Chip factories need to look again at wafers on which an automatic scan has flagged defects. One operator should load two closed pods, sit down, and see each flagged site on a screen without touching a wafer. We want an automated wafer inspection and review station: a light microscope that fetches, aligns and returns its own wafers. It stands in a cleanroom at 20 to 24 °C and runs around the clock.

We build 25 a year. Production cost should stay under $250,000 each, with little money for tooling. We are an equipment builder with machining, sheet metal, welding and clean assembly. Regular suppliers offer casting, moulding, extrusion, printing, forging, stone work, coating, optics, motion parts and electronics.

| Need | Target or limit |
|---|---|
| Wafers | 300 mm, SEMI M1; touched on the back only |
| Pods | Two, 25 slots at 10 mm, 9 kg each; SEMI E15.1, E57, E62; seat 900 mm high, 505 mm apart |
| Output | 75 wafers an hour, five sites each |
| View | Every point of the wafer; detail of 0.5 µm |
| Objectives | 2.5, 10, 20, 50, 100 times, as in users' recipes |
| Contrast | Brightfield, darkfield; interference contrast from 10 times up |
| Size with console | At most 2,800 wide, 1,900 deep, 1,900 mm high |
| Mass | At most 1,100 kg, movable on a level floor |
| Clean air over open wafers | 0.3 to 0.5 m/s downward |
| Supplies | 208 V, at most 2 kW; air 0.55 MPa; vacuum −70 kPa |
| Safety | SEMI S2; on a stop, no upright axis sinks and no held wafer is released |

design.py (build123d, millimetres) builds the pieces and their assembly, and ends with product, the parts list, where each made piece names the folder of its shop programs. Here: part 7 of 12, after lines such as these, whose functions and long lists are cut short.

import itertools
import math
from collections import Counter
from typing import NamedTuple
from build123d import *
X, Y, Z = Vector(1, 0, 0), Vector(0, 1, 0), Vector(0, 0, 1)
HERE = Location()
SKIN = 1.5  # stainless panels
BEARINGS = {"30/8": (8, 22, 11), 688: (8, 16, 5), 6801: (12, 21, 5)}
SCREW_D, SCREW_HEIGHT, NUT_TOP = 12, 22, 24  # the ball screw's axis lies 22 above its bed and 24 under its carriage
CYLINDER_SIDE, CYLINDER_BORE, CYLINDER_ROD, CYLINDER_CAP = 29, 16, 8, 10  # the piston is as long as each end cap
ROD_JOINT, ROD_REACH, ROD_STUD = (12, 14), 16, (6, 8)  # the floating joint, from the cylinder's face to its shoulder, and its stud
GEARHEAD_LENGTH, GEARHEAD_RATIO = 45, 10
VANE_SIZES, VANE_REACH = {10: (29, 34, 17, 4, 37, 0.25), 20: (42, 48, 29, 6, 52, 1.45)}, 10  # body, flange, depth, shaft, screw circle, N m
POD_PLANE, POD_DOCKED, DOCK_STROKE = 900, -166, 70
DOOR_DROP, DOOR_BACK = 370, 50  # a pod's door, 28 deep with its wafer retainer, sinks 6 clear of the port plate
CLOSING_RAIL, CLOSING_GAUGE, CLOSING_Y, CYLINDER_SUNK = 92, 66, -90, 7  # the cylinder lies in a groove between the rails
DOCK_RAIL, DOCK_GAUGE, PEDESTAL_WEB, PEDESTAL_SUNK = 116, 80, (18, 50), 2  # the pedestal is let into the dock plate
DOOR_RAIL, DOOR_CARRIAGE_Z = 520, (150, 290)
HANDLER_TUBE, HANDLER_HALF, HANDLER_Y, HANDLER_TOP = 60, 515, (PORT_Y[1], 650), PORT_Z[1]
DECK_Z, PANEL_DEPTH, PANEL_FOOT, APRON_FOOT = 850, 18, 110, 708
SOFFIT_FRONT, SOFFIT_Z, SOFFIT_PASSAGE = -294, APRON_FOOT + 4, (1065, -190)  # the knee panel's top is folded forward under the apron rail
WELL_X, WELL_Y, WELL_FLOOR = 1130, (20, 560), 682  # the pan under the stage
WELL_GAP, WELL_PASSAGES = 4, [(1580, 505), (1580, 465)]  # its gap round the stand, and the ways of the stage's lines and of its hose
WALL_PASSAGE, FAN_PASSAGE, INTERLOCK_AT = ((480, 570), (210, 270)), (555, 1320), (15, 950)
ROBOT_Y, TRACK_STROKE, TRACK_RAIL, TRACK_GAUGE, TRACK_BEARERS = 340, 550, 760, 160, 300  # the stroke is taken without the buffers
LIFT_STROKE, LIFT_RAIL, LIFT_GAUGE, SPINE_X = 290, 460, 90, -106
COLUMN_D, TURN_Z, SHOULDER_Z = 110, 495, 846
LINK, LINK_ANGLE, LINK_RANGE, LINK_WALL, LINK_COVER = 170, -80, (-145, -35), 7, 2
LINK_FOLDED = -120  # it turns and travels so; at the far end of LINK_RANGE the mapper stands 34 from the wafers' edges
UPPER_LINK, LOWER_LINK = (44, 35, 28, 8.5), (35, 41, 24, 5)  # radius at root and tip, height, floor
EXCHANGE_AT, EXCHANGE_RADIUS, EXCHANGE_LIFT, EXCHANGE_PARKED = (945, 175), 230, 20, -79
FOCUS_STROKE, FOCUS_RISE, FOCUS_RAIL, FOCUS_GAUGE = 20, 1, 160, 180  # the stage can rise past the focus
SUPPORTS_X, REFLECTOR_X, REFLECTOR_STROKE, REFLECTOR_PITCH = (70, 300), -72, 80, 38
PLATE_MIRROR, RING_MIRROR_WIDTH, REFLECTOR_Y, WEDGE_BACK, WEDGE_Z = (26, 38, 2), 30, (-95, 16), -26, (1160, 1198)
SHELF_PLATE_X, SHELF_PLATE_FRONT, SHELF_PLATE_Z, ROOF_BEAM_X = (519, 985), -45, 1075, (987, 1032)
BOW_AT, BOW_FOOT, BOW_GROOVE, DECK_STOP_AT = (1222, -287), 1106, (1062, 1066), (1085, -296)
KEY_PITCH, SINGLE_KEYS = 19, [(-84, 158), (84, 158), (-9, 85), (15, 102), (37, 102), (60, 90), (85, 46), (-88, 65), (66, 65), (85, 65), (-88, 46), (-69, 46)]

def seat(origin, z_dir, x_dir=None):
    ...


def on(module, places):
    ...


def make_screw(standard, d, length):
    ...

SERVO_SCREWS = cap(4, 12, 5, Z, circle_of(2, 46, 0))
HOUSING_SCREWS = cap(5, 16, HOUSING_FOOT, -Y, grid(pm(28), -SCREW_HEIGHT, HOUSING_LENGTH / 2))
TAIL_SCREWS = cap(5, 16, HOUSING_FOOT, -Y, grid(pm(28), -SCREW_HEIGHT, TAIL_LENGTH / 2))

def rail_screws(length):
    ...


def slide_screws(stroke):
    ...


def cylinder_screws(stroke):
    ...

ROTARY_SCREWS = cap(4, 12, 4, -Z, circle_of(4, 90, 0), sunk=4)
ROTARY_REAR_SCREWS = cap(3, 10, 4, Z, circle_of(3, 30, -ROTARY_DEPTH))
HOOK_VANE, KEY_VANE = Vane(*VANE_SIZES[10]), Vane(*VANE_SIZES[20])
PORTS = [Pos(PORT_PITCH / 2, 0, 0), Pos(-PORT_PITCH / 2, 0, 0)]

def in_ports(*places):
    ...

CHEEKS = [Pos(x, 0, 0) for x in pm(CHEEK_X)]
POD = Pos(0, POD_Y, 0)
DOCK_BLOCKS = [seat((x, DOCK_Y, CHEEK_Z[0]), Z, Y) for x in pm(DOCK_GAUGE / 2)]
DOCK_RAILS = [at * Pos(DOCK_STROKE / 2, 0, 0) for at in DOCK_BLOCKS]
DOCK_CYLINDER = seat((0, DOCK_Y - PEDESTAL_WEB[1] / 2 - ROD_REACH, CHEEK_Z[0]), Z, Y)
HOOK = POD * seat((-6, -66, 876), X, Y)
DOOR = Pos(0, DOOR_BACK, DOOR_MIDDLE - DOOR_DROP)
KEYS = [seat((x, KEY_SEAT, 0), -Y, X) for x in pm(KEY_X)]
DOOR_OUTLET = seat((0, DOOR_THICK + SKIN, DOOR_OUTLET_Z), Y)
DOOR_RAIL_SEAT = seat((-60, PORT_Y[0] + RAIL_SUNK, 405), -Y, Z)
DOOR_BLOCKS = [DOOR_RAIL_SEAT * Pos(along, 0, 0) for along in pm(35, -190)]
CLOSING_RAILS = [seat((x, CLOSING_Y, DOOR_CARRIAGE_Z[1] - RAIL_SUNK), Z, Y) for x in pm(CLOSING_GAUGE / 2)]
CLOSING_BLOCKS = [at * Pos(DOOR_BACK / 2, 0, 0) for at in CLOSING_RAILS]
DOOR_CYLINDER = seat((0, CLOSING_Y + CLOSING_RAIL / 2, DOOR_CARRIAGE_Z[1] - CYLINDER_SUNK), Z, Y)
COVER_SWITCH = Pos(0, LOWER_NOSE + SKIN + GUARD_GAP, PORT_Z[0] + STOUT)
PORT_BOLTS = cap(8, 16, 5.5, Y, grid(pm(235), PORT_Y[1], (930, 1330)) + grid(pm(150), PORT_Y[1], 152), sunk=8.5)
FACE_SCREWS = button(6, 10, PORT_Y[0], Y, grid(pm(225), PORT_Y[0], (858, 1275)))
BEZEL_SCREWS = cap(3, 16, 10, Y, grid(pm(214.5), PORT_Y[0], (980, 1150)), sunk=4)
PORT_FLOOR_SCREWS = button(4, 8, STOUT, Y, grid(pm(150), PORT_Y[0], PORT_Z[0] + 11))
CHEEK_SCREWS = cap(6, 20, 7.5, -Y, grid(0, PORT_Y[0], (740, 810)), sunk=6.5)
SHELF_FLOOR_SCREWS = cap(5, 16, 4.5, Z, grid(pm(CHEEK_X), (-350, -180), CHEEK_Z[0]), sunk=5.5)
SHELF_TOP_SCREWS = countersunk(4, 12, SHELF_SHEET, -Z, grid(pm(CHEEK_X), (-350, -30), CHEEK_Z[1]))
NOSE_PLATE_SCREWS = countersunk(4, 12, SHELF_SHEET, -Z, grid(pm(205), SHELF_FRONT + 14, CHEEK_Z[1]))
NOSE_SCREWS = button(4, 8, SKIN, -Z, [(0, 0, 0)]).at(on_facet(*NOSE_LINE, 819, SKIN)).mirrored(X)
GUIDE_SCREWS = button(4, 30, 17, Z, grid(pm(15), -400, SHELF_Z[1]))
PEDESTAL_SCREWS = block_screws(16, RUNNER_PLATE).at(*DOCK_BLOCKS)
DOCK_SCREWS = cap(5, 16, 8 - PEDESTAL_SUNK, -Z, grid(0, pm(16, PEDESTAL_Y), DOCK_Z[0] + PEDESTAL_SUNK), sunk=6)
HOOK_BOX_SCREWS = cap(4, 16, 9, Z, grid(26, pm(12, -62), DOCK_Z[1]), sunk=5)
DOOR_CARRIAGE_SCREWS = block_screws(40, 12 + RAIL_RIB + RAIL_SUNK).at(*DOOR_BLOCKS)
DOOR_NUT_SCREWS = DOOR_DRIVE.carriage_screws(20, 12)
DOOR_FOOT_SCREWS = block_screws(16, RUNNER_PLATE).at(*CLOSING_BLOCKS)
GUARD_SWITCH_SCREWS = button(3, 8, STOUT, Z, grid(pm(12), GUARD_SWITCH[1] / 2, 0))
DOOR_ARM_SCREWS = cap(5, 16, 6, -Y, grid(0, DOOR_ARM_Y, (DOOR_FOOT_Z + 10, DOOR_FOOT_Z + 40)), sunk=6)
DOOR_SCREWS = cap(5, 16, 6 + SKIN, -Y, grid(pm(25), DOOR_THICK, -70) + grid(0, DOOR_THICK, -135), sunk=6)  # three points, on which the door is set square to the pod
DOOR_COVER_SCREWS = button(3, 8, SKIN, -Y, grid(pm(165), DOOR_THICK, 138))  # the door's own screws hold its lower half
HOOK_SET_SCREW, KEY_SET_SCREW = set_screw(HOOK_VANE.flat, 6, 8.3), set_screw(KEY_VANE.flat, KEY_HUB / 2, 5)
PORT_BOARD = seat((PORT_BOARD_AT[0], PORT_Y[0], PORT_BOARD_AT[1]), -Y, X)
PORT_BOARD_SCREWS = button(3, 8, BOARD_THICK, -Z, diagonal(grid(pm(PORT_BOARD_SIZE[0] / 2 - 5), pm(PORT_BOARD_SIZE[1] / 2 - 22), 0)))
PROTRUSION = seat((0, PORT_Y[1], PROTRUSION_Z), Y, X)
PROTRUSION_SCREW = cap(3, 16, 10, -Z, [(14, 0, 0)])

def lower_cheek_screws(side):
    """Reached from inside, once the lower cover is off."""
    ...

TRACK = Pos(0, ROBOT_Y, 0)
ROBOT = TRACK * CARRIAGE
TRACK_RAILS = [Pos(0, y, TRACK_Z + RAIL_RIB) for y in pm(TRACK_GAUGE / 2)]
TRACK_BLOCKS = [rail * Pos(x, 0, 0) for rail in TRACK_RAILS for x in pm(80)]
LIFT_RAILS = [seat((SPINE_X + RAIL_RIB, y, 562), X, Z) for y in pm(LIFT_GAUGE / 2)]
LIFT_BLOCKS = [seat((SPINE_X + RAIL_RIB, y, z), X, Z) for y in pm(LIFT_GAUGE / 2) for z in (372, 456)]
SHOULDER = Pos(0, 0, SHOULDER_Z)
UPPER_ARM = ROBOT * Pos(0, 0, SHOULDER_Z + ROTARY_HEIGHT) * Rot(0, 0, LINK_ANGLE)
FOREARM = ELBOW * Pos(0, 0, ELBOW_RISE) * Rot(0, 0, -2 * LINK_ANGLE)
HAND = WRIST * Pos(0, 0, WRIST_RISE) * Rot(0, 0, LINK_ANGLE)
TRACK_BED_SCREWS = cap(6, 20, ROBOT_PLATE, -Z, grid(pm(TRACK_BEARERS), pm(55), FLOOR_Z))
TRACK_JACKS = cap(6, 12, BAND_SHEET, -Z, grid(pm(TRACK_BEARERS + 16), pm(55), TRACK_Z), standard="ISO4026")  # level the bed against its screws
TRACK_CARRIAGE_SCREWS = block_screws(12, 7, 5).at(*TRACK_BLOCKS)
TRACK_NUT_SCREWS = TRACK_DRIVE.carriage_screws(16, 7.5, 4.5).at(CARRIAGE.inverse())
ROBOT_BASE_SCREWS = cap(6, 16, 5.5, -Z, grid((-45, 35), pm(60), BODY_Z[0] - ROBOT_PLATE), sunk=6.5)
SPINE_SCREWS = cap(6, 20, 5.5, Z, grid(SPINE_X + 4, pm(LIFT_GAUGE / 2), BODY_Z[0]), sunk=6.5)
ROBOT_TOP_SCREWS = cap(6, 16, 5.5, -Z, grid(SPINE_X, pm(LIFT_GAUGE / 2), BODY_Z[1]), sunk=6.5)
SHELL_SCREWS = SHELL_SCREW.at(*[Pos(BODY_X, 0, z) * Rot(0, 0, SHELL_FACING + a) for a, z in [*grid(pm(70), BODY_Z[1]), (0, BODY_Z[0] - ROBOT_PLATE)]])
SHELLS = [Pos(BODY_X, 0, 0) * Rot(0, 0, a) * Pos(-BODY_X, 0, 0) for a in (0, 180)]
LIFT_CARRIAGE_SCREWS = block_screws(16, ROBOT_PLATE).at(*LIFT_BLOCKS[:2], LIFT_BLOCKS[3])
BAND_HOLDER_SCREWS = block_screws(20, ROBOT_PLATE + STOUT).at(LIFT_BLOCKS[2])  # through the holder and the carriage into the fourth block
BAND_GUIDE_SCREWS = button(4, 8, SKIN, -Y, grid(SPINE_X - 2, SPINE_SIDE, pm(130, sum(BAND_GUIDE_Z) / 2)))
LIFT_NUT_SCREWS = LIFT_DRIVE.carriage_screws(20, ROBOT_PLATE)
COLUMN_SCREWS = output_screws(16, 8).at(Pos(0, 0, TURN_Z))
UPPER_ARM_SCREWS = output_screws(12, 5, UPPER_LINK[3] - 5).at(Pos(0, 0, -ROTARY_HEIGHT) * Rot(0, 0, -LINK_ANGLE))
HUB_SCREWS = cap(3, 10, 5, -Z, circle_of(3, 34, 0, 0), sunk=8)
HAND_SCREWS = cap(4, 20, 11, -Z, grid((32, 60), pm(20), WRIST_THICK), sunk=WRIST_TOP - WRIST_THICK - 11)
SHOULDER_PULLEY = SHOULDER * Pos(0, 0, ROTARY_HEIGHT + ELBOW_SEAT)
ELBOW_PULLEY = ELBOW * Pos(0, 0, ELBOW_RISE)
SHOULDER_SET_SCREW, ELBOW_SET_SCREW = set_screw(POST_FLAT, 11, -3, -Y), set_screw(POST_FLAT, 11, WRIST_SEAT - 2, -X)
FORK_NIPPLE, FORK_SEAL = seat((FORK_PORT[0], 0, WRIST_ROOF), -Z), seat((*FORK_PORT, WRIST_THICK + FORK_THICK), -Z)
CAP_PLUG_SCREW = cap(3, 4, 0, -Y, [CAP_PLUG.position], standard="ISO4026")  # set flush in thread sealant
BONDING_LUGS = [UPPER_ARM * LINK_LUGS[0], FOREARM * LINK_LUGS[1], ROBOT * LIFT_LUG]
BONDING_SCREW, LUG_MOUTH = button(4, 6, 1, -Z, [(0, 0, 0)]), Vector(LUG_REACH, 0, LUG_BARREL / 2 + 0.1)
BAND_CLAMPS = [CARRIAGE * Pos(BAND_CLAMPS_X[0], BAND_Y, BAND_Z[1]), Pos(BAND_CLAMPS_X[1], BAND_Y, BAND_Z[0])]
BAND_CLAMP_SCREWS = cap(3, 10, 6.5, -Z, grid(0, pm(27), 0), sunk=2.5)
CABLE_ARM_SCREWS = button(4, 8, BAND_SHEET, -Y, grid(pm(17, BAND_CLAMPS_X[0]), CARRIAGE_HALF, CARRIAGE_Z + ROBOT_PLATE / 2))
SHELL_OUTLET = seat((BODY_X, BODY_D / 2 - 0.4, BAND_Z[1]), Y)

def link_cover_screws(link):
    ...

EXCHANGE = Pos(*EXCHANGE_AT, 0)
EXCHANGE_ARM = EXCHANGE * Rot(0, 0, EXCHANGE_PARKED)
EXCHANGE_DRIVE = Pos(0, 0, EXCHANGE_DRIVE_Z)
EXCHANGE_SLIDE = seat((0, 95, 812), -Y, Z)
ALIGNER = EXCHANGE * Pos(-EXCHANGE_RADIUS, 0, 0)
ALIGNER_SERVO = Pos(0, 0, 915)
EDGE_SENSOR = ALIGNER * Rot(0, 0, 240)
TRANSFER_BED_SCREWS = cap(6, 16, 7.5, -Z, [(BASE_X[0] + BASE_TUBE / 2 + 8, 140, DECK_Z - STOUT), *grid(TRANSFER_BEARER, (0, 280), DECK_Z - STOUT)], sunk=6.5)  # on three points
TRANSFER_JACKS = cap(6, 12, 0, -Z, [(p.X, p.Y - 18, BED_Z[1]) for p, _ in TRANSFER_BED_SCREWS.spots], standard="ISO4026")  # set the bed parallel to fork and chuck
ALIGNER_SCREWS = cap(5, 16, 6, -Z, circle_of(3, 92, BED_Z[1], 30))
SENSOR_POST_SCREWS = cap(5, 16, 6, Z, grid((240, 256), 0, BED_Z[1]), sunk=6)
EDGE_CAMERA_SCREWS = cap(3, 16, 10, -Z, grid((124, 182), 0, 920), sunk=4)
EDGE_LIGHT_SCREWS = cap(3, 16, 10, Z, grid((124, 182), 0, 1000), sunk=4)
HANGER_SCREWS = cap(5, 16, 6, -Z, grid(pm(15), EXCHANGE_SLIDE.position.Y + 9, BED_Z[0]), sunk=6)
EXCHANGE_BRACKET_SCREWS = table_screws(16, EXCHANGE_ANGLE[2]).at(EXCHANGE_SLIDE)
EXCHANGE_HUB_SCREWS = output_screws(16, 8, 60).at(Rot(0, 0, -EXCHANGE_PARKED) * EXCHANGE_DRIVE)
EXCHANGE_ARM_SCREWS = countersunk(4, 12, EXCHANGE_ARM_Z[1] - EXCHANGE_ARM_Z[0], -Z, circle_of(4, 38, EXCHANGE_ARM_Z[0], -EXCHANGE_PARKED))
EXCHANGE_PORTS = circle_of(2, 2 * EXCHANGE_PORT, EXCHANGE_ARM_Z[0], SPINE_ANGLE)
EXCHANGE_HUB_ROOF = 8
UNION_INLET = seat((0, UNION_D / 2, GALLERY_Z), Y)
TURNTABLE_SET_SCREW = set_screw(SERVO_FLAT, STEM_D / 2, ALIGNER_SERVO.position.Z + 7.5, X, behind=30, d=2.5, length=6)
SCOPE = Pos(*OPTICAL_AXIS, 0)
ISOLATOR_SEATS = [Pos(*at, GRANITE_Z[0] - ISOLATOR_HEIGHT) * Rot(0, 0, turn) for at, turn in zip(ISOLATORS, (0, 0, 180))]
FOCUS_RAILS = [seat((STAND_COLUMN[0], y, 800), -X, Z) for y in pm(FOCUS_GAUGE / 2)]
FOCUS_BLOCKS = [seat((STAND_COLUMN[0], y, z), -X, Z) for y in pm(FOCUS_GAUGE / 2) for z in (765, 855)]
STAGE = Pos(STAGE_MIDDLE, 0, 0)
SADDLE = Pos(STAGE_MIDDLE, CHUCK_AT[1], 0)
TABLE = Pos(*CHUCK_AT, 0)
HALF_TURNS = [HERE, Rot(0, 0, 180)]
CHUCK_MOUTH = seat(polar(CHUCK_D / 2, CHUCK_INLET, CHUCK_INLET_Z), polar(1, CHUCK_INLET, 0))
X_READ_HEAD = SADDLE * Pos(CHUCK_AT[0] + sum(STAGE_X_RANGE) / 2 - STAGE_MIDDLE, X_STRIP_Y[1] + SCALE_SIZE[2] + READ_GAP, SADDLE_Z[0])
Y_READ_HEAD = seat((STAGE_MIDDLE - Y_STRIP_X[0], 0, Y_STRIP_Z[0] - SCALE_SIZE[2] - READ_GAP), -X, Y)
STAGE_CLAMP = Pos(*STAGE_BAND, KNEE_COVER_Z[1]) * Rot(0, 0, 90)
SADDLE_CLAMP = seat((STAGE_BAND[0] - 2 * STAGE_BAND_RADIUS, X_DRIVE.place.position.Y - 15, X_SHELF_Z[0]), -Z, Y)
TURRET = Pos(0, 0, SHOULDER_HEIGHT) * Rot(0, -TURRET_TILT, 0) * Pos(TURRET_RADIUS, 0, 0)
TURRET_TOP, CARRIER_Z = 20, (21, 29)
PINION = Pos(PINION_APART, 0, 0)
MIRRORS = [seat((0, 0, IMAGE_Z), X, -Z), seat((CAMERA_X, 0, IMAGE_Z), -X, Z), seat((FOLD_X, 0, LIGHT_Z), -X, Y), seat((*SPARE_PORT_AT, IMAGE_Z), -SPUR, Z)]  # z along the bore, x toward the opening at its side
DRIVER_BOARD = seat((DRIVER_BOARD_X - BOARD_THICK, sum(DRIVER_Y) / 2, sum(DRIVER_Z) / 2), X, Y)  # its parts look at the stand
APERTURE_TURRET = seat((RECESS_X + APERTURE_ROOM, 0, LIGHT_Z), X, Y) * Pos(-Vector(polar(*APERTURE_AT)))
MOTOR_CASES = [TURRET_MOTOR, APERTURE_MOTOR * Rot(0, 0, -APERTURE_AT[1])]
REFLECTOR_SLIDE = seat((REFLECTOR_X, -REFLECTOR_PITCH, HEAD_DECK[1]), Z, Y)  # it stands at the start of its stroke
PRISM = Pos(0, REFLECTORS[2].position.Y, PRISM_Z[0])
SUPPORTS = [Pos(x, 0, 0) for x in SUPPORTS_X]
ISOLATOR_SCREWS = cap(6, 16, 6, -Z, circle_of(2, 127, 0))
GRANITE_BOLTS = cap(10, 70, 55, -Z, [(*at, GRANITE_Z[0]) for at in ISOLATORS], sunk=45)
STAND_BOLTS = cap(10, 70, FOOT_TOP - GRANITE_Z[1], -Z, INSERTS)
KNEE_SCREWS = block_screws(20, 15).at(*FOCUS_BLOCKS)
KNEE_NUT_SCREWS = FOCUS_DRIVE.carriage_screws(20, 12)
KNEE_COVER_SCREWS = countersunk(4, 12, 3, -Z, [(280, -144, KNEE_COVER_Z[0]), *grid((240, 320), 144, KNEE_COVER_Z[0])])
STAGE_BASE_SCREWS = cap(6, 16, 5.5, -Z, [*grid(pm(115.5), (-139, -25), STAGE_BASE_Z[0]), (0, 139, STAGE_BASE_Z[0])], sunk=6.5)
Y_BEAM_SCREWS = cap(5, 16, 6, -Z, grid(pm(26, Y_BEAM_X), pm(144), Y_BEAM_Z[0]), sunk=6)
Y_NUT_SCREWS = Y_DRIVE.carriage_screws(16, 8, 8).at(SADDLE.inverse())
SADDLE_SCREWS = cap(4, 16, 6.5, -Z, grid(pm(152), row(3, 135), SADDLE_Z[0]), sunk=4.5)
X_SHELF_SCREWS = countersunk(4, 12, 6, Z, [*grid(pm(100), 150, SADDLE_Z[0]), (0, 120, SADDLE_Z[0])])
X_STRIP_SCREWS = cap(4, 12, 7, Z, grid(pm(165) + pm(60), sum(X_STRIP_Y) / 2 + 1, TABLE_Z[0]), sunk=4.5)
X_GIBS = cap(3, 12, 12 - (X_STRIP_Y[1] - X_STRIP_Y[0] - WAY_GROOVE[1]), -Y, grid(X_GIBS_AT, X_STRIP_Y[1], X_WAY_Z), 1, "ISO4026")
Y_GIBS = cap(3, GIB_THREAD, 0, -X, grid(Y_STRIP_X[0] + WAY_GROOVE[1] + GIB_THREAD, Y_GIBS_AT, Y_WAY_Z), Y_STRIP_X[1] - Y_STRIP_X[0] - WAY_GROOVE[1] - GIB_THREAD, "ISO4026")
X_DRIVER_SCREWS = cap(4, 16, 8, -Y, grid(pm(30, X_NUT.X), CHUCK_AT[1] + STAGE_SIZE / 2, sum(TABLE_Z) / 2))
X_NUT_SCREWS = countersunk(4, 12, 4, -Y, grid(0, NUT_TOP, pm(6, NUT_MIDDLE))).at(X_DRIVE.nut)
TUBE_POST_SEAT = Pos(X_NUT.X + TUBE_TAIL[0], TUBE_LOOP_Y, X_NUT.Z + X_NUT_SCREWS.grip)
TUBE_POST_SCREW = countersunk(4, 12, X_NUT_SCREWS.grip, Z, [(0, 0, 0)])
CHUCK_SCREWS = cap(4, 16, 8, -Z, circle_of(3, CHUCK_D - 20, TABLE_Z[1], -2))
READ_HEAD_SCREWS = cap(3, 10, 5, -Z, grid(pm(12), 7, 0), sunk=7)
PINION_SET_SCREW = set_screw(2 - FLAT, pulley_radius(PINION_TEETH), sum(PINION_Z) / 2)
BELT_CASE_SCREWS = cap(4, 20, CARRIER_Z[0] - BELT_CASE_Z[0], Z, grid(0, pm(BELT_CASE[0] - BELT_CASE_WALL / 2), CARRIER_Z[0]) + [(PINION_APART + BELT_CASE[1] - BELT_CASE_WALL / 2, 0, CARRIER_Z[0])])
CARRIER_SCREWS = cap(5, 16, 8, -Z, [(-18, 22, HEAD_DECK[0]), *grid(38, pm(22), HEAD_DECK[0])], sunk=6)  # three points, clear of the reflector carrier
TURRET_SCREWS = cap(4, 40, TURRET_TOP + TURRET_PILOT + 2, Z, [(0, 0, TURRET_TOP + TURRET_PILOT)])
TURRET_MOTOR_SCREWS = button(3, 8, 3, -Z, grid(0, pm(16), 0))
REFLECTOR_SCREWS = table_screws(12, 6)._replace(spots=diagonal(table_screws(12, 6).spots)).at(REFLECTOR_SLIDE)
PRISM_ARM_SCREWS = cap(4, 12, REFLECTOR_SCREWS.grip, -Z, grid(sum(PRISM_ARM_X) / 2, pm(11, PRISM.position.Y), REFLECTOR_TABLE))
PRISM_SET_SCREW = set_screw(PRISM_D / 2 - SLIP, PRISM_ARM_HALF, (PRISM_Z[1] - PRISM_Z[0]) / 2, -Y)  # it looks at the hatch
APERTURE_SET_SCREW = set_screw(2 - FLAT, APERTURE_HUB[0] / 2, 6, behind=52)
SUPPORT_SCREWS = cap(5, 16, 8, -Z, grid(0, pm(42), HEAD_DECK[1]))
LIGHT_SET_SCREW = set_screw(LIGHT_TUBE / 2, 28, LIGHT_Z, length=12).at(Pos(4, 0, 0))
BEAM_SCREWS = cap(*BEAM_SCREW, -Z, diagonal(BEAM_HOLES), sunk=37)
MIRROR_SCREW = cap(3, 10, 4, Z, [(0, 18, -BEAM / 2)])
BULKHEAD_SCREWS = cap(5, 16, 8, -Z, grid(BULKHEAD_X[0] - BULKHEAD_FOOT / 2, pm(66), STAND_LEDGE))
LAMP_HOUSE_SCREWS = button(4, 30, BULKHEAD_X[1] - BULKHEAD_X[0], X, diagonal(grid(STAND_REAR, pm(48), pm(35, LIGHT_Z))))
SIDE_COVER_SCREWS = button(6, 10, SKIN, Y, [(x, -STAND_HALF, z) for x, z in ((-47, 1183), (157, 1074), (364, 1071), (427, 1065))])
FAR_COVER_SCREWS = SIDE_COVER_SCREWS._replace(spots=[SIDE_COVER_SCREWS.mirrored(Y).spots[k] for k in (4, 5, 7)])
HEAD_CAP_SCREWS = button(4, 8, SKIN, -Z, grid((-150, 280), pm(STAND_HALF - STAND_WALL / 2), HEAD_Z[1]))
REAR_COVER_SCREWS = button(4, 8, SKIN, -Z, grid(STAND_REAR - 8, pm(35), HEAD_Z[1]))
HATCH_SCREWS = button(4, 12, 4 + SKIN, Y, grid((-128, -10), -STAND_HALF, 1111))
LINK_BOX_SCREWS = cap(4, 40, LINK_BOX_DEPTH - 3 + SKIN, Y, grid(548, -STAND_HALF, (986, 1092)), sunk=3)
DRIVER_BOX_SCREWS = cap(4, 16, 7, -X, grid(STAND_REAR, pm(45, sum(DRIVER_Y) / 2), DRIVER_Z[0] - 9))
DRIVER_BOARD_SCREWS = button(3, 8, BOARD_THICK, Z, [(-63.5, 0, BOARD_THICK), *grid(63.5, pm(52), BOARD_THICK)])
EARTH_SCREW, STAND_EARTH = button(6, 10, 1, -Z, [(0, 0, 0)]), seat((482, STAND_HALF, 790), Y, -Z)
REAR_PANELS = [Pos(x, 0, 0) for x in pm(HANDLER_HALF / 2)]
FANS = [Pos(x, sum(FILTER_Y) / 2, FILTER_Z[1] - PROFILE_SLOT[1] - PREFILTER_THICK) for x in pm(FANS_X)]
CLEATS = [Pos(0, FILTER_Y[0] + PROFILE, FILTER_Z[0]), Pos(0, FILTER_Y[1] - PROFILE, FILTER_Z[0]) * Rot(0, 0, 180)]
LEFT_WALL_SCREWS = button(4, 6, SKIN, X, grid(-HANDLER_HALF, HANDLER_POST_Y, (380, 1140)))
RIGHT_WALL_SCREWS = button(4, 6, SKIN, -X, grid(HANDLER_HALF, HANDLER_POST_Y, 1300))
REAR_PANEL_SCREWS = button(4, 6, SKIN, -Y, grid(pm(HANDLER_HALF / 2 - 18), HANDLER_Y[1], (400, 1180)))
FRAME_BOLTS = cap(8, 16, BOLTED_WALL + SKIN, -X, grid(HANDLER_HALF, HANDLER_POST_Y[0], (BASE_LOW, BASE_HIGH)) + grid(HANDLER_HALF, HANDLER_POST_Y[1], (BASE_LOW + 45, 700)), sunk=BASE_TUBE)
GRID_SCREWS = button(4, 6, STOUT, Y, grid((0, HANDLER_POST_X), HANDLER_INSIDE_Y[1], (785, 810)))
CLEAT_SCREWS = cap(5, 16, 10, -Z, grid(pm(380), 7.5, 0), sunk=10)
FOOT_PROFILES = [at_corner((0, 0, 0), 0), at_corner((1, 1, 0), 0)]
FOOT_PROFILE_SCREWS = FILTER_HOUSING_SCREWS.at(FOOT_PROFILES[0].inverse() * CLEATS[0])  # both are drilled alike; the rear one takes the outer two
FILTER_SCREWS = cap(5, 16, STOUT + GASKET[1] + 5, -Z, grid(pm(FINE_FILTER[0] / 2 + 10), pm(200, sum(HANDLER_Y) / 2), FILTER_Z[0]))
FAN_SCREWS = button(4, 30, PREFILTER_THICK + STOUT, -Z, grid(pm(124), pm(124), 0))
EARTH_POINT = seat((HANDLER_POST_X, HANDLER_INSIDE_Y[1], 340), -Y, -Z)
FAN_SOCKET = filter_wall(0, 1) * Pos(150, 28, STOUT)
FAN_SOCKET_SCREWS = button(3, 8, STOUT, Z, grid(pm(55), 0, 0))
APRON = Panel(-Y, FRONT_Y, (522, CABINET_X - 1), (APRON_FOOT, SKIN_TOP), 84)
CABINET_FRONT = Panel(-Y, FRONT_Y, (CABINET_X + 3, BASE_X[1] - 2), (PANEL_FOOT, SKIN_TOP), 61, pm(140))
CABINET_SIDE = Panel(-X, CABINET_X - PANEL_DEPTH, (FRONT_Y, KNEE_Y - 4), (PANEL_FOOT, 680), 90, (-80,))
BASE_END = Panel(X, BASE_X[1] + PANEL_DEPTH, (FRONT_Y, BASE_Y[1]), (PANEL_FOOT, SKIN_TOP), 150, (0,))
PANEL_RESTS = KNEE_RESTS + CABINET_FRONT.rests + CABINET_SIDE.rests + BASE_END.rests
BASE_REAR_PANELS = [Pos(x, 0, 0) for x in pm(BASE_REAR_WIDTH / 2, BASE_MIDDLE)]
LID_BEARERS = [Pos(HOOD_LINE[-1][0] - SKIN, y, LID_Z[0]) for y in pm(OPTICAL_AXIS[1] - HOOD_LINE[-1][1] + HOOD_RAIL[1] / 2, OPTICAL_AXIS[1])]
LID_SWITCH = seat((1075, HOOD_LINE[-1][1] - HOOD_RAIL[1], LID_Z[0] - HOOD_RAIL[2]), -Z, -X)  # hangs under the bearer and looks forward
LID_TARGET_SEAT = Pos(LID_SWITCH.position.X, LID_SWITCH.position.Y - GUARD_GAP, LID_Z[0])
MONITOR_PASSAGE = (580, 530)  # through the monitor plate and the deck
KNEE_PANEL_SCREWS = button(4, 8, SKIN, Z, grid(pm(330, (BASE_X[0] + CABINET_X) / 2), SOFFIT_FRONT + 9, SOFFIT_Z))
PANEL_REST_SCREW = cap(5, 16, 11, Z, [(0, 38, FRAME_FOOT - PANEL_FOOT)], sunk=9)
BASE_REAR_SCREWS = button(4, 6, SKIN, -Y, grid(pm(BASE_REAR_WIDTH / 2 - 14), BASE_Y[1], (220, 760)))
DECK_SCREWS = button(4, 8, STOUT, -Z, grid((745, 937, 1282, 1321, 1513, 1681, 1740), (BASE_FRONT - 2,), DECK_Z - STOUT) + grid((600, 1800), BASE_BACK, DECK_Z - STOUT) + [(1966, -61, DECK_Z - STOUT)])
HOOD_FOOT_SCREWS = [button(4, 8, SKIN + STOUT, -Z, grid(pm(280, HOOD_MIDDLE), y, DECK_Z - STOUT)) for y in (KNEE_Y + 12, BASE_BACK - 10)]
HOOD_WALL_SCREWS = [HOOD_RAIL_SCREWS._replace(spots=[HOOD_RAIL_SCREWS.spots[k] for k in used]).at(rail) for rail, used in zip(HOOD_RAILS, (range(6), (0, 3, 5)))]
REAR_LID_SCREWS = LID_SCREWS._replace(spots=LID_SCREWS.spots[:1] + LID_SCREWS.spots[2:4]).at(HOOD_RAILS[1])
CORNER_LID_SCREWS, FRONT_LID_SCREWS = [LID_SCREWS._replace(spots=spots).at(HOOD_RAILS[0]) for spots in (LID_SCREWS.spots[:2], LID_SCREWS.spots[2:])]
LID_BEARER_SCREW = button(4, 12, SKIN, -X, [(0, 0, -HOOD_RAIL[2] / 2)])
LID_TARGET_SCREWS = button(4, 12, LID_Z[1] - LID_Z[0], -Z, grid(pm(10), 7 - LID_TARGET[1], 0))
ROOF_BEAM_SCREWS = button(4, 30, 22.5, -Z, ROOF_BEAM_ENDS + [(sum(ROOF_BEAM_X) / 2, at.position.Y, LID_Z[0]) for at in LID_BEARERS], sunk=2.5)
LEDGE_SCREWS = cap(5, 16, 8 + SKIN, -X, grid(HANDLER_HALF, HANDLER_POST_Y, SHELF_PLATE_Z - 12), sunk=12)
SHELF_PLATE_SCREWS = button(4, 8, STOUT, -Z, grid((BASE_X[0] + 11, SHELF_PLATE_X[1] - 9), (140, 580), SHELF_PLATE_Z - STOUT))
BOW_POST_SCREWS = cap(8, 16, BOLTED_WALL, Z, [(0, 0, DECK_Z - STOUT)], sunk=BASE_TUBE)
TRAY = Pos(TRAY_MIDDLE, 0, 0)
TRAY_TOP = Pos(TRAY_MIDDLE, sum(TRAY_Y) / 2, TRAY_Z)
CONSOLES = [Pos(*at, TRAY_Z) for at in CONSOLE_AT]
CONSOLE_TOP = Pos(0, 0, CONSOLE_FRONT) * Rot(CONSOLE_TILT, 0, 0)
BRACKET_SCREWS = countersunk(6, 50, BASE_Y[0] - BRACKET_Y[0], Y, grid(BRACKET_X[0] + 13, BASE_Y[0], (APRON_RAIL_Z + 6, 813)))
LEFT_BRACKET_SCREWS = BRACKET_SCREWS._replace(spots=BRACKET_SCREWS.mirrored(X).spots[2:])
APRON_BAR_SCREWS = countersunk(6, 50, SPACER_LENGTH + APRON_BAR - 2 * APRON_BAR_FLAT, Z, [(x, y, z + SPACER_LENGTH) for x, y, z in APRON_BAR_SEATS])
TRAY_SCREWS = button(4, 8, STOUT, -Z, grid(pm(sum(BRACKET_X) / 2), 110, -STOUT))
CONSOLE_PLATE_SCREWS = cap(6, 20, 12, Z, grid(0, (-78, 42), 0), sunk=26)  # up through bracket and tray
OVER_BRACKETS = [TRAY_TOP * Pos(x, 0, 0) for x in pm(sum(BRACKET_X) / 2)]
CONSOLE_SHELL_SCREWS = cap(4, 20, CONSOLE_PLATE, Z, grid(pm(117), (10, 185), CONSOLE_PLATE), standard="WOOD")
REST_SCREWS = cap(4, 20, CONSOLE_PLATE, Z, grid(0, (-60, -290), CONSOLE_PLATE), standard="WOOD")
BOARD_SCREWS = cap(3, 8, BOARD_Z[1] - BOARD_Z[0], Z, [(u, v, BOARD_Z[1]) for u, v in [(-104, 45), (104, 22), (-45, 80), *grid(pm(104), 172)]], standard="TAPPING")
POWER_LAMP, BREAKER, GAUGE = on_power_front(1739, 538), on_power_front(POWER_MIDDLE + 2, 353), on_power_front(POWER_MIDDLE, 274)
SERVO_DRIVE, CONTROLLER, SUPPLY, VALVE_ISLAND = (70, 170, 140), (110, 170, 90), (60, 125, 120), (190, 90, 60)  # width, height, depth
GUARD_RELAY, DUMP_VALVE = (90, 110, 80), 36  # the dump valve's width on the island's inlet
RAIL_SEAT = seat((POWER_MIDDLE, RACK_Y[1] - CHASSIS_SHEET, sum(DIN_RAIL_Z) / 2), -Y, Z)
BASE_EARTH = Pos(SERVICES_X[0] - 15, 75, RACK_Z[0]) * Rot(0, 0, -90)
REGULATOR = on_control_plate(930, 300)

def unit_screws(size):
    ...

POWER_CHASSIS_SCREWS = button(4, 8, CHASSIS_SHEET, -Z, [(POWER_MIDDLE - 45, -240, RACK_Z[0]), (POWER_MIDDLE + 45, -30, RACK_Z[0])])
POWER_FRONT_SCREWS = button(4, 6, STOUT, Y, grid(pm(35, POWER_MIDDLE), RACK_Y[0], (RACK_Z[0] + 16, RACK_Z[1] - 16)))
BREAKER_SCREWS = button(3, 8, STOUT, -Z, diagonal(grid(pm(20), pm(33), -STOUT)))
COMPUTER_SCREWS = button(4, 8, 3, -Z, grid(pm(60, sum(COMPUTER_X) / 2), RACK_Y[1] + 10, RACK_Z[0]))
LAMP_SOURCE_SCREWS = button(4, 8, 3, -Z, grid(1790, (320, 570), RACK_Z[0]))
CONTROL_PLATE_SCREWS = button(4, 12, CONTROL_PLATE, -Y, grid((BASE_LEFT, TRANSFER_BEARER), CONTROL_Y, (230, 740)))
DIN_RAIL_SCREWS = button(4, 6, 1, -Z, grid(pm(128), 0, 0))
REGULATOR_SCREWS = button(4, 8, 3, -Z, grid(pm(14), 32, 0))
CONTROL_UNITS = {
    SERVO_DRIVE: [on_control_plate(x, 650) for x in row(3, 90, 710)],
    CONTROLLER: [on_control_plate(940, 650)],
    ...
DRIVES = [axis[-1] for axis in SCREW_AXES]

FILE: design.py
BALL_BEARINGS = [d.tail_bearing for d in DRIVES] + on(SCOPE * TURRET, [HERE, Pos(0, 0, TURRET_TOP - BEARINGS[688][2])])
DOGS = [f"Limit dog-{k}" for k in (1, 2, 3, 4)] + ["Track dog-1", "Limit dog-5", "Limit dog-6"]
NUTS = ["Ball nut-1", "Ball nut-2", "Ball nut-3", "Focus ball nut-1", "Track ball nut-1", "Ball nut-4", "Ball nut-5"]
GUIDE_BLOCKS = {  # by the body that they carry
    **{f"{body} {n}": on(port, places) for body, places in (("dock", DOCK_BLOCKS), ("door lift", DOOR_BLOCKS), ("door close", CLOSING_BLOCKS)) for n, port in enumerate(PORTS, 1)},
    "track": on(ROBOT, TRACK_BLOCKS),
    "robot lift": on(ROBOT, LIFT_BLOCKS),
    "focus": on(SCOPE, FOCUS_BLOCKS),
}
ROTARIES = [ROBOT * Pos(0, 0, TURN_Z), ROBOT * SHOULDER, EXCHANGE * EXCHANGE_DRIVE]
HOOK_SEATS, KEY_SEATS = in_ports(HOOK), in_ports(*on(DOOR, KEYS))
VACUUM_PORTS = [HAND * FORK_SEAL, *[EXCHANGE_ARM * Pos(at) for at in EXCHANGE_PORTS]]
NIPPLES = [HAND * FORK_NIPPLE, *[at * seat((0, 0, -EXCHANGE_HUB_ROOF), -Z) for at in VACUUM_PORTS[1:]], ALIGNER * UNION_INLET, SCOPE * TABLE * CHUCK_MOUTH]
CABLE_CLAMPS = [*on(TRACK, BAND_CLAMPS), *on(SCOPE, [STAGE_CLAMP, SADDLE_CLAMP])]
EARTH_LUGS = [EARTH_POINT, BASE_EARTH, SCOPE * STAND_EARTH]
GROMMETS = [ROBOT * SHELL_OUTLET, seat((HANDLER_HALF + SKIN, *FAN_PASSAGE), X), *in_ports(DOOR * DOOR_OUTLET), *[Pos(*MONITOR_PASSAGE, z) for z in (DECK_Z, SHELF_PLATE_Z)]]
GROMMETS += [seat((*SOFFIT_PASSAGE, SOFFIT_Z - SKIN), -Z), *[Pos(*at, WELL_FLOOR + SKIN) for at in WELL_PASSAGES]]
GUARD_SWITCHES = [*in_ports(COVER_SWITCH), LID_SWITCH]
READ_HEADS = on(SCOPE, [X_READ_HEAD, Y_READ_HEAD])
REFLECTOR_MIRRORS = ["Half mirror-1", "Ring mirror-1", "Polarising mirror-1"]
RETRACTED, MAPPING = LINK_FOLDED - LINK_ANGLE, LINK_RANGE[0] - LINK_ANGLE
TO_ALIGNER = ALIGNER.position - (TRACK * PORTS[0]).position
SERVO_TORQUE, SERVO_RPM, SCREW_EFFICIENCY = 0.32, 3000, 0.9
GEARHEAD_EFFICIENCY, AIR_PRESSURE = 0.9, 0.55

# Each screwed piece: where its copies lie (None for a copy without screws), and the screws that hold it.
# Set screws, the screws of whatever moves, the pod and door pins and the bow's stud go in with low-outgassing thread locker
FIXED_BY = {
    "Drive housing": ([d.place for d in DRIVES], HOUSING_SCREWS),
    "Tail block": ([d.tail for d in DRIVES], TAIL_SCREWS),
    "Brake servo case": ([d.place for d in DRIVES[:4]], SERVO_SCREWS),
    "Servo case": ([d.place for d in DRIVES[4:]], SERVO_SCREWS),
    "Geared servo case": ([ALIGNER * ALIGNER_SERVO], SERVO_SCREWS),
    "Rotary actuator case": (ROTARIES, ROTARY_SCREWS),
    "Vane actuator case": (HOOK_SEATS, HOOK_VANE.screws),
    "Key actuator case": (KEY_SEATS, KEY_VANE.screws),
    "Port plate": (PORTS, PORT_BOLTS),
    "Port face": (PORTS, FACE_SCREWS),
    "Port bezel": (PORTS, BEZEL_SCREWS),
    "Shelf cheek": (in_ports(*CHEEKS), CHEEK_SCREWS),
    "Shelf floor": (PORTS, SHELF_FLOOR_SCREWS),
    "Shelf top": (PORTS, SHELF_TOP_SCREWS),
    "Nose plate": (PORTS, NOSE_PLATE_SCREWS),
    "Nose cover": (PORTS, NOSE_SCREWS),
    "Pod guide": (PORTS, GUIDE_SCREWS),
    "Right lower cheek": (PORTS, lower_cheek_screws(1)),
    "Left lower cheek": (PORTS, lower_cheek_screws(-1)),
    "Port floor": (PORTS, PORT_FLOOR_SCREWS),
    "Guard switch": (GUARD_SWITCHES, GUARD_SWITCH_SCREWS),
    "Dock rail": (in_ports(*DOCK_RAILS), rail_screws(DOCK_RAIL)),
    "Dock cylinder": (in_ports(DOCK_CYLINDER), cylinder_screws(DOCK_STROKE)),
    "Dock pedestal": (PORTS, PEDESTAL_SCREWS),
    "Dock plate": (in_ports(POD), DOCK_SCREWS),
    "Hook box": (in_ports(POD), HOOK_BOX_SCREWS),
    "Pod hook": (HOOK_SEATS, HOOK_SET_SCREW),
    "Latch key": (KEY_SEATS, KEY_SET_SCREW),
    "Port board": (in_ports(PORT_BOARD), PORT_BOARD_SCREWS),
    "Protrusion sensor": (in_ports(PROTRUSION), PROTRUSION_SCREW),
    "Door rail": (in_ports(DOOR_RAIL_SEAT), rail_screws(DOOR_RAIL)),
    "Door carriage": (PORTS, DOOR_CARRIAGE_SCREWS, DOOR_NUT_SCREWS),
    "Closing rail": (in_ports(*CLOSING_RAILS), rail_screws(CLOSING_RAIL)),
    "Door cylinder": (in_ports(DOOR_CYLINDER), cylinder_screws(DOOR_BACK)),
    "Door foot": (PORTS, DOOR_FOOT_SCREWS),
    "Door arm": (PORTS, DOOR_ARM_SCREWS),
    "Port door": (in_ports(DOOR), DOOR_SCREWS),
    "Door cover": (in_ports(DOOR), DOOR_COVER_SCREWS),
    "Track bed": ([TRACK], TRACK_BED_SCREWS, TRACK_JACKS),
    "Track rail": (on(TRACK, TRACK_RAILS), rail_screws(TRACK_RAIL)),
    "Track carriage": ([ROBOT], TRACK_CARRIAGE_SCREWS, TRACK_NUT_SCREWS),
    "Robot base": ([ROBOT], ROBOT_BASE_SCREWS),
    "Robot spine": ([ROBOT], SPINE_SCREWS),
    "Robot top": ([ROBOT], ROBOT_TOP_SCREWS),
    "Robot shell": (on(ROBOT, SHELLS), SHELL_SCREWS),
    "Lift rail": (on(ROBOT, LIFT_RAILS), rail_screws(LIFT_RAIL)),
    "Lift carriage": ([ROBOT], LIFT_CARRIAGE_SCREWS, LIFT_NUT_SCREWS),
    "Robot column": ([ROBOT], COLUMN_SCREWS),
    "Shoulder post": ([ROBOT * SHOULDER], ROTARY_REAR_SCREWS),
    "Shoulder pulley": ([ROBOT * SHOULDER_PULLEY], SHOULDER_SET_SCREW),
    "Elbow pulley": ([ELBOW_PULLEY], ELBOW_SET_SCREW),
    "Cable arm": ([ROBOT], CABLE_ARM_SCREWS),
    "Cable clamp": (CABLE_CLAMPS, BAND_CLAMP_SCREWS),
    "Band guide": ([ROBOT], BAND_GUIDE_SCREWS),
    "Band holder": ([ROBOT], BAND_HOLDER_SCREWS),
    "Upper arm": ([UPPER_ARM], UPPER_ARM_SCREWS),
    "Forearm": ([FOREARM], HUB_SCREWS),
    "Bonding lug": (BONDING_LUGS, BONDING_SCREW),
    "Upper arm cover": ([UPPER_ARM], link_cover_screws(UPPER_LINK)),
    "Forearm cover": ([FOREARM], link_cover_screws(LOWER_LINK)),
    "Wrist block": ([HAND], HUB_SCREWS),
    "Wrist cap": ([HAND], HAND_SCREWS, CAP_PLUG_SCREW),
    "Transfer bed": ([HERE], TRANSFER_BED_SCREWS, TRANSFER_JACKS),
    "Prealigner housing": ([ALIGNER], ALIGNER_SCREWS),
    "Turntable": ([ALIGNER], TURNTABLE_SET_SCREW),
    "Sensor post": ([EDGE_SENSOR], SENSOR_POST_SCREWS),
    "Edge line sensor": ([EDGE_SENSOR], EDGE_CAMERA_SCREWS),
    "Edge light": ([EDGE_SENSOR], EDGE_LIGHT_SCREWS),
    "Exchange hanger": ([EXCHANGE], HANGER_SCREWS),
    "Exchange slide body": ([EXCHANGE * EXCHANGE_SLIDE], slide_screws(EXCHANGE_LIFT)),
    "Exchange bracket": ([EXCHANGE], EXCHANGE_BRACKET_SCREWS),
    "Exchange hub": ([EXCHANGE_ARM], EXCHANGE_HUB_SCREWS),
    "Exchange arm": ([EXCHANGE_ARM], EXCHANGE_ARM_SCREWS),
    "Isolator": (on(SCOPE, ISOLATOR_SEATS), ISOLATOR_SCREWS),
    "Granite plate": ([SCOPE], GRANITE_BOLTS),
    "Stand": ([SCOPE], STAND_BOLTS),
    "Focus rail": (on(SCOPE, FOCUS_RAILS), rail_screws(FOCUS_RAIL)),
    "Knee": ([SCOPE], KNEE_SCREWS, KNEE_NUT_SCREWS),
    "Knee cover": ([SCOPE], KNEE_COVER_SCREWS),
    "Stage base": ([SCOPE * STAGE], STAGE_BASE_SCREWS),
    "Y strip": ([SCOPE * SADDLE], Y_NUT_SCREWS),
    "Y drive beam": ([SCOPE], Y_BEAM_SCREWS),
    "Saddle": ([SCOPE * SADDLE], SADDLE_SCREWS),
    "X drive shelf": ([SCOPE * SADDLE], X_SHELF_SCREWS),
    "X strip": (on(SCOPE * TABLE, HALF_TURNS), X_STRIP_SCREWS),
    "Tube post": ([SCOPE * TUBE_POST_SEAT], TUBE_POST_SCREW),
    "X driver": ([SCOPE], X_DRIVER_SCREWS, X_NUT_SCREWS),
    "Chuck": ([SCOPE * TABLE], CHUCK_SCREWS),
    "Read head": (READ_HEADS, READ_HEAD_SCREWS),
    "Turret pinion": ([SCOPE * TURRET * PINION], PINION_SET_SCREW),
    "Mirror holder": (on(SCOPE, MIRRORS), MIRROR_SCREW),
    "Turret carrier": ([SCOPE], CARRIER_SCREWS),
    "Turret spindle": ([SCOPE * TURRET], TURRET_SCREWS),
    "Belt case": ([SCOPE * TURRET], BELT_CASE_SCREWS),
    "Turret motor case": (on(SCOPE, MOTOR_CASES), TURRET_MOTOR_SCREWS),
    "Aperture turret": ([SCOPE * APERTURE_TURRET], APERTURE_SET_SCREW),
    "Reflector slide body": ([SCOPE * REFLECTOR_SLIDE], slide_screws(REFLECTOR_STROKE)),
    "Reflector carrier": ([SCOPE], REFLECTOR_SCREWS),
    "Prism arm": ([SCOPE], PRISM_ARM_SCREWS),
    "Nomarski prism": ([SCOPE * PRISM], PRISM_SET_SCREW),
    "Optics support": (on(SCOPE, SUPPORTS), SUPPORT_SCREWS),
    "Illuminator tube": (on(SCOPE, SUPPORTS), LIGHT_SET_SCREW),
    "Rear bulkhead": ([SCOPE], BULKHEAD_SCREWS),
    "Fibre collimator": ([SCOPE], LAMP_HOUSE_SCREWS),
    "Beam tube": ([SCOPE], BEAM_SCREWS),
    "Near side cover": ([SCOPE], SIDE_COVER_SCREWS),
    "Far side cover": ([SCOPE], FAR_COVER_SCREWS),
    "Head cap": ([SCOPE], HEAD_CAP_SCREWS),
    "Rear cover": ([SCOPE], REAR_COVER_SCREWS),
    "Turret hatch": ([SCOPE], HATCH_SCREWS),
    "Link box": ([SCOPE], LINK_BOX_SCREWS),
    "Driver box": ([SCOPE], DRIVER_BOX_SCREWS),
    "Driver board": ([SCOPE * DRIVER_BOARD], DRIVER_BOARD_SCREWS),
    "Grid shelf": ([HERE], GRID_SCREWS),
    "Handler left wall": ([HERE], LEFT_WALL_SCREWS),
    "Handler right wall": ([HERE], RIGHT_WALL_SCREWS),
    "Handler rear panel": (REAR_PANELS, REAR_PANEL_SCREWS),
    "Earth lug": (EARTH_LUGS, EARTH_SCREW),
    "Filter cleat": (CLEATS, CLEAT_SCREWS),
    "Fine filter": ([HERE], FILTER_SCREWS),

    "Filter foot profile": (FOOT_PROFILES[:1], FOOT_PROFILE_SCREWS),
    "Fan socket": ([FAN_SOCKET], FAN_SOCKET_SCREWS),
    "Fan case": (FANS, FAN_SCREWS),
    "Deck": ([HERE], DECK_SCREWS),
    "Cabinet side panel": ([CABINET_SIDE.place], CABINET_SIDE.screws),
    "Base end panel": ([BASE_END.place], BASE_END.screws),
    "Apron": ([APRON.place], APRON.screws),
    "Cabinet front panel": ([CABINET_FRONT.place], CABINET_FRONT.screws),
    "Knee panel": ([HERE], KNEE_PANEL_SCREWS),
    "Panel rest": (PANEL_RESTS, PANEL_REST_SCREW),
    "Apron bar": ([HERE], APRON_BAR_SCREWS),
    "Base rear panel": (BASE_REAR_PANELS, BASE_REAR_SCREWS),
    "Hood front": ([HERE], HOOD_FOOT_SCREWS[0]),
    "Hood back": ([HERE], HOOD_FOOT_SCREWS[1]),
    "Hood rail": ([HERE], *HOOD_WALL_SCREWS),
    "Lid bearer": (LID_BEARERS, LID_BEARER_SCREW),
    "Front lid": ([HERE], FRONT_LID_SCREWS),
    "Lid target": ([LID_TARGET_SEAT], LID_TARGET_SCREWS),
    "Rear lid": ([HERE], REAR_LID_SCREWS, CORNER_LID_SCREWS),
    "Roof beam": ([HERE], ROOF_BEAM_SCREWS),
    "Ledge": ([HERE], LEDGE_SCREWS),
    "Monitor plate": ([HERE], SHELF_PLATE_SCREWS),
    "Bow post": ([Pos(*BOW_AT, 0)], BOW_POST_SCREWS),
    "Right tray bracket": ([TRAY], BRACKET_SCREWS),
    "Left tray bracket": ([TRAY], LEFT_BRACKET_SCREWS),
    "Tray": ([TRAY_TOP], TRAY_SCREWS),
    "Console plate": (OVER_BRACKETS, CONSOLE_PLATE_SCREWS),
    "Button console": ([CONSOLES[0]], CONSOLE_SHELL_SCREWS),
    "Joystick console": ([CONSOLES[1]], CONSOLE_SHELL_SCREWS),
    "Button board": ([CONSOLES[0] * CONSOLE_TOP], BOARD_SCREWS),
    "Joystick board": ([CONSOLES[1] * CONSOLE_TOP], BOARD_SCREWS),
    "Arm rest": (CONSOLES, REST_SCREWS),
    "Power chassis": ([HERE], POWER_CHASSIS_SCREWS),
    "Power front": ([HERE], POWER_FRONT_SCREWS),
    "Terminal rail": ([RAIL_SEAT], DIN_RAIL_SCREWS),
    "Filter regulator": ([REGULATOR], REGULATOR_SCREWS),
    "Breaker": ([BREAKER], BREAKER_SCREWS),
    "Computer": ([HERE], COMPUTER_SCREWS),
    "Lamp source": ([HERE], LAMP_SOURCE_SCREWS),
    "Control plate": ([HERE], CONTROL_PLATE_SCREWS),
    "Servo drive": (CONTROL_UNITS[SERVO_DRIVE], unit_screws(SERVO_DRIVE)),
    "Motion controller": (CONTROL_UNITS[CONTROLLER], unit_screws(CONTROLLER)),
    "Power supply": (CONTROL_UNITS[SUPPLY], unit_screws(SUPPLY)),
    "Valve island": (CONTROL_UNITS[VALVE_ISLAND], unit_screws(VALVE_ISLAND)),
    "Guard relay": (CONTROL_UNITS[GUARD_RELAY], unit_screws(GUARD_RELAY)),
}
FIXED_BY["Base left post"] = ([HERE], FRAME_BOLTS)
GIBS = [("Moving race", ([None, SCOPE * SADDLE * HALF_TURNS[1]], Y_GIBS)), ("Moving race", ([None, None, None, SCOPE * TABLE * HALF_TURNS[1]], X_GIBS))]
REAR_FOOT = ("Filter foot profile", ([None, FOOT_PROFILES[1]], FOOT_PROFILE_SCREWS._replace(spots=FOOT_PROFILE_SCREWS.spots[2:])))


def list_screws():
    """Every screw as (its name, the copy that it holds, its pattern, its place, its way)."""
    listed, count = [], Counter()
    for piece, (places, *patterns) in [*FIXED_BY.items(), *GIBS, REAR_FOOT]:
        for k, place in enumerate(places, 1):
            for s in () if place is None else patterns:
                for p, way in s.at(place).spots:
                    count[s.name] += 1
                    listed.append((f"{s.name}-{count[s.name]}", f"{piece}-{k}", s, seat(p - way * s.grip, -way), way))
    return listed


SCREWS = list_screws()


def copies(piece, places):
    return [place * piece for place in places]


def screw_copies(*size):
    return copies(make_screw(*size), [place for _, _, s, place, _ in SCREWS if s[:3] == size])


def with_screws(*names):
    return [*names, *[screw for screw, held, *_ in SCREWS if held in names]]


def numbered(piece, count, lot=1):
    """The names of a piece's copies: its first count, or a later lot of as many."""
    return [f"{piece}-{k + 1}" for k in range((lot - 1) * count, lot * count)]


def guide_blocks(body):
    owners = [name for name, places in GUIDE_BLOCKS.items() for _ in places]
    return [f"Guide block-{k}" for k, name in enumerate(owners, 1) if name == body]


def left_keys():
    return [*numbered("Console key", len(SINGLE_KEYS)), "Key block-1"]


def xyz(v):
    return [round(c, 6) + 0.0 for c in Vector(v)]


# ---- Materials and finishes
ANODISED = ("aluminium 6061-T6", "aluminium")
BRIGHT = ("aluminium 6061-T6", "polished aluminium")
BLACK = ("aluminium 6061-T6", "black anodised")
CAST = ("aluminium A356", "#a9a7a4 paint")
BLACK_CAST = (CAST[0], "black paint")
GRANITE = ("granite", "granite")
BLUE = (ANODISED[0], "#1c4f9e paint")
GREY = (ANODISED[0], "#7d858c paint")
BEIGE = (ANODISED[0], "#d8d2c2 paint")
ALUMINIUM_SHEET = ("aluminium 5052-H32", "aluminium")
PALE = ("aluminium 5052-H32", "#b7bac4 paint")
BLACK_SHEET, GREY_SHEET, TEAL_SHEET = [(PALE[0], finish) for finish in (BLACK[1], "#c4c6cc paint", "#3f7f96 paint")]
PROFILE_ALLOY = ("aluminium 6063-T6", "aluminium")
BRUSHED = FRAME_STAINLESS = ("stainless steel 304", "stainless steel")
POLISHED = ("stainless steel 304", "polished stainless steel")
STAINLESS_BAR = ("stainless steel 303", "stainless steel")
POLISHED_BAR = (STAINLESS_BAR[0], POLISHED[1])
HARD_STAINLESS = ("stainless steel 420", "stainless steel")
FRAME_STEEL = ("mild steel S235", "black paint")
PEEK = ("PEEK ESD", "black plastic")
BLADE_ALLOY = ("aluminium 7075-T6", BLACK[1])
WHITE_ACETAL = ("acetal (POM)", "white plastic")
FOAM = ("foam", "black rubber")
BLACK_ACETAL = ("acetal (POM)", "black plastic")
CLEAR = ("PC ESD", "clear")
CREAM = ("PA12", "#ebe0b4 paint")
SLATE = ("PA12", "#252f38 paint")
BOARD = ("FR4", "green plastic")

# ---- Bought units
SERVO = "AC servo motor 40 mm, 200 V 100 W, 0.32 N m, 3000 rpm, shaft with flat, absolute encoder"
BRAKE_SERVO = SERVO + ", 24 V brake"
GEARED_SERVO = f"{SERVO}, with planetary gearbox {GEARHEAD_RATIO}:1, backlash 3 arcmin"
THRUST_BEARING = "double-row angular contact ball bearing 30/8, 8 x 22 x 11"
ROTARY = "hollow-shaft servo actuator size 14 with strain wave reducer 100:1, 200 V 60 W, 7 N m, encoder"
VANE, KEY_ACTUATOR = [f"pneumatic double-vane rotary actuator size {size}, 90 degrees, {torque} N m at 0.5 MPa, with two 24 V end switches" for size, (*_, torque) in VANE_SIZES.items()]
GEAR_MOTOR = "gear motor 22 mm with encoder and slotted flange, 24 V 6 W, 0.1 N m, 200 rpm"
ELECTRIC_SLIDE = f"electric slide table actuator, stroke {REFLECTOR_STROKE}, 24 V 20 W"
LIFT_SLIDE = f"electric slide table actuator with lead screw and spring-applied brake, stroke {EXCHANGE_LIFT}, 110 N, 24 V 30 W"
LINEAR_GUIDE = "linear guide size 15, rail cut to length, short preloaded self-lubricating blocks with seals, static 9.4 kN and 40 N m"
RACES = "wire-race linear ball guide, cut to length"
FAN = "EC centrifugal fan module 225 mm with motor, 230 V 80 W"
LOCK = "cam lock M12"
PROXIMITY = "inductive limit switch M8 x 1, short body, range 3 mm, 24 V 0.2 W"
LIMIT_SWITCH = "inductive limit switch M6 x 0.75, range 1.5 mm, break contact, 24 V 0.2 W"
SAFETY_SWITCH = "inductive safety switch M12 x 1, two channels, 24 V 0.5 W"
FLAT_SAFETY_SWITCH = "inductive safety switch, flat case, range 4 mm, two channels, 24 V 0.5 W"
PLUNGER = "spring plunger M8 with ball, light spring, 4 to 7 N"
IDLER = "flanged belt idler 16 mm on a ball bearing, with adjustable eccentric and stud M5"
CAMERA_UNIT = "three-chip colour camera, C mount, 12 V 8 W"
MONITOR_UNIT = "flat monitor 20 inch, 230 V 60 W"
JOYSTICK_UNIT = "spring-centred two-axis joystick, 5 V"
COMPUTER = "industrial computer 4U, 230 V 250 W"
STOP = "emergency stop head 22 mm with yellow plate"
PUSH_BUTTON = "push button head 22 mm"
CONTACT_BLOCK = "contact block with collar for 22 mm heads, two break contacts and a make contact, 24 V"
HOUR_METER = "snap-in hour meter 56 mm for a 22 x 45 cut-out, 24 V"
INLET_UNIT = "snap-in power inlet with rocker switch, fuse 2.5 A and locking plug, 24 V"
DATA_UNIT = "snap-in D socket of 25 poles with hooded plug, for RS-485, 5 V"
PLATE_SIZE = "{} x {} x {}".format(*PLATE_MIRROR)
BREAKER_UNIT = "three-pole circuit breaker 16 A for panel mounting"
CASTOR = "heavy-duty twin-wheel swivel castor, polyurethane on aluminium 80 x 30, with stem M20, 450 kg"
ISOLATOR = "active vibration isolator with built-in control, 100 kg, 300 N/mm, stops at 0.5 mm, active from 1 to 200 Hz, 24 V 10 W"


def air_cylinder(stroke):
    return f"compact pneumatic cylinder, bore {CYLINDER_BORE}, stroke {stroke}, with reed switches and floating joint M{ROD_STUD[0]}"


def ball_screw(drive):
    return f"ball screw {SCREW_D} x {drive.lead} cut to length, nut with threaded nose, wipers and grease store"
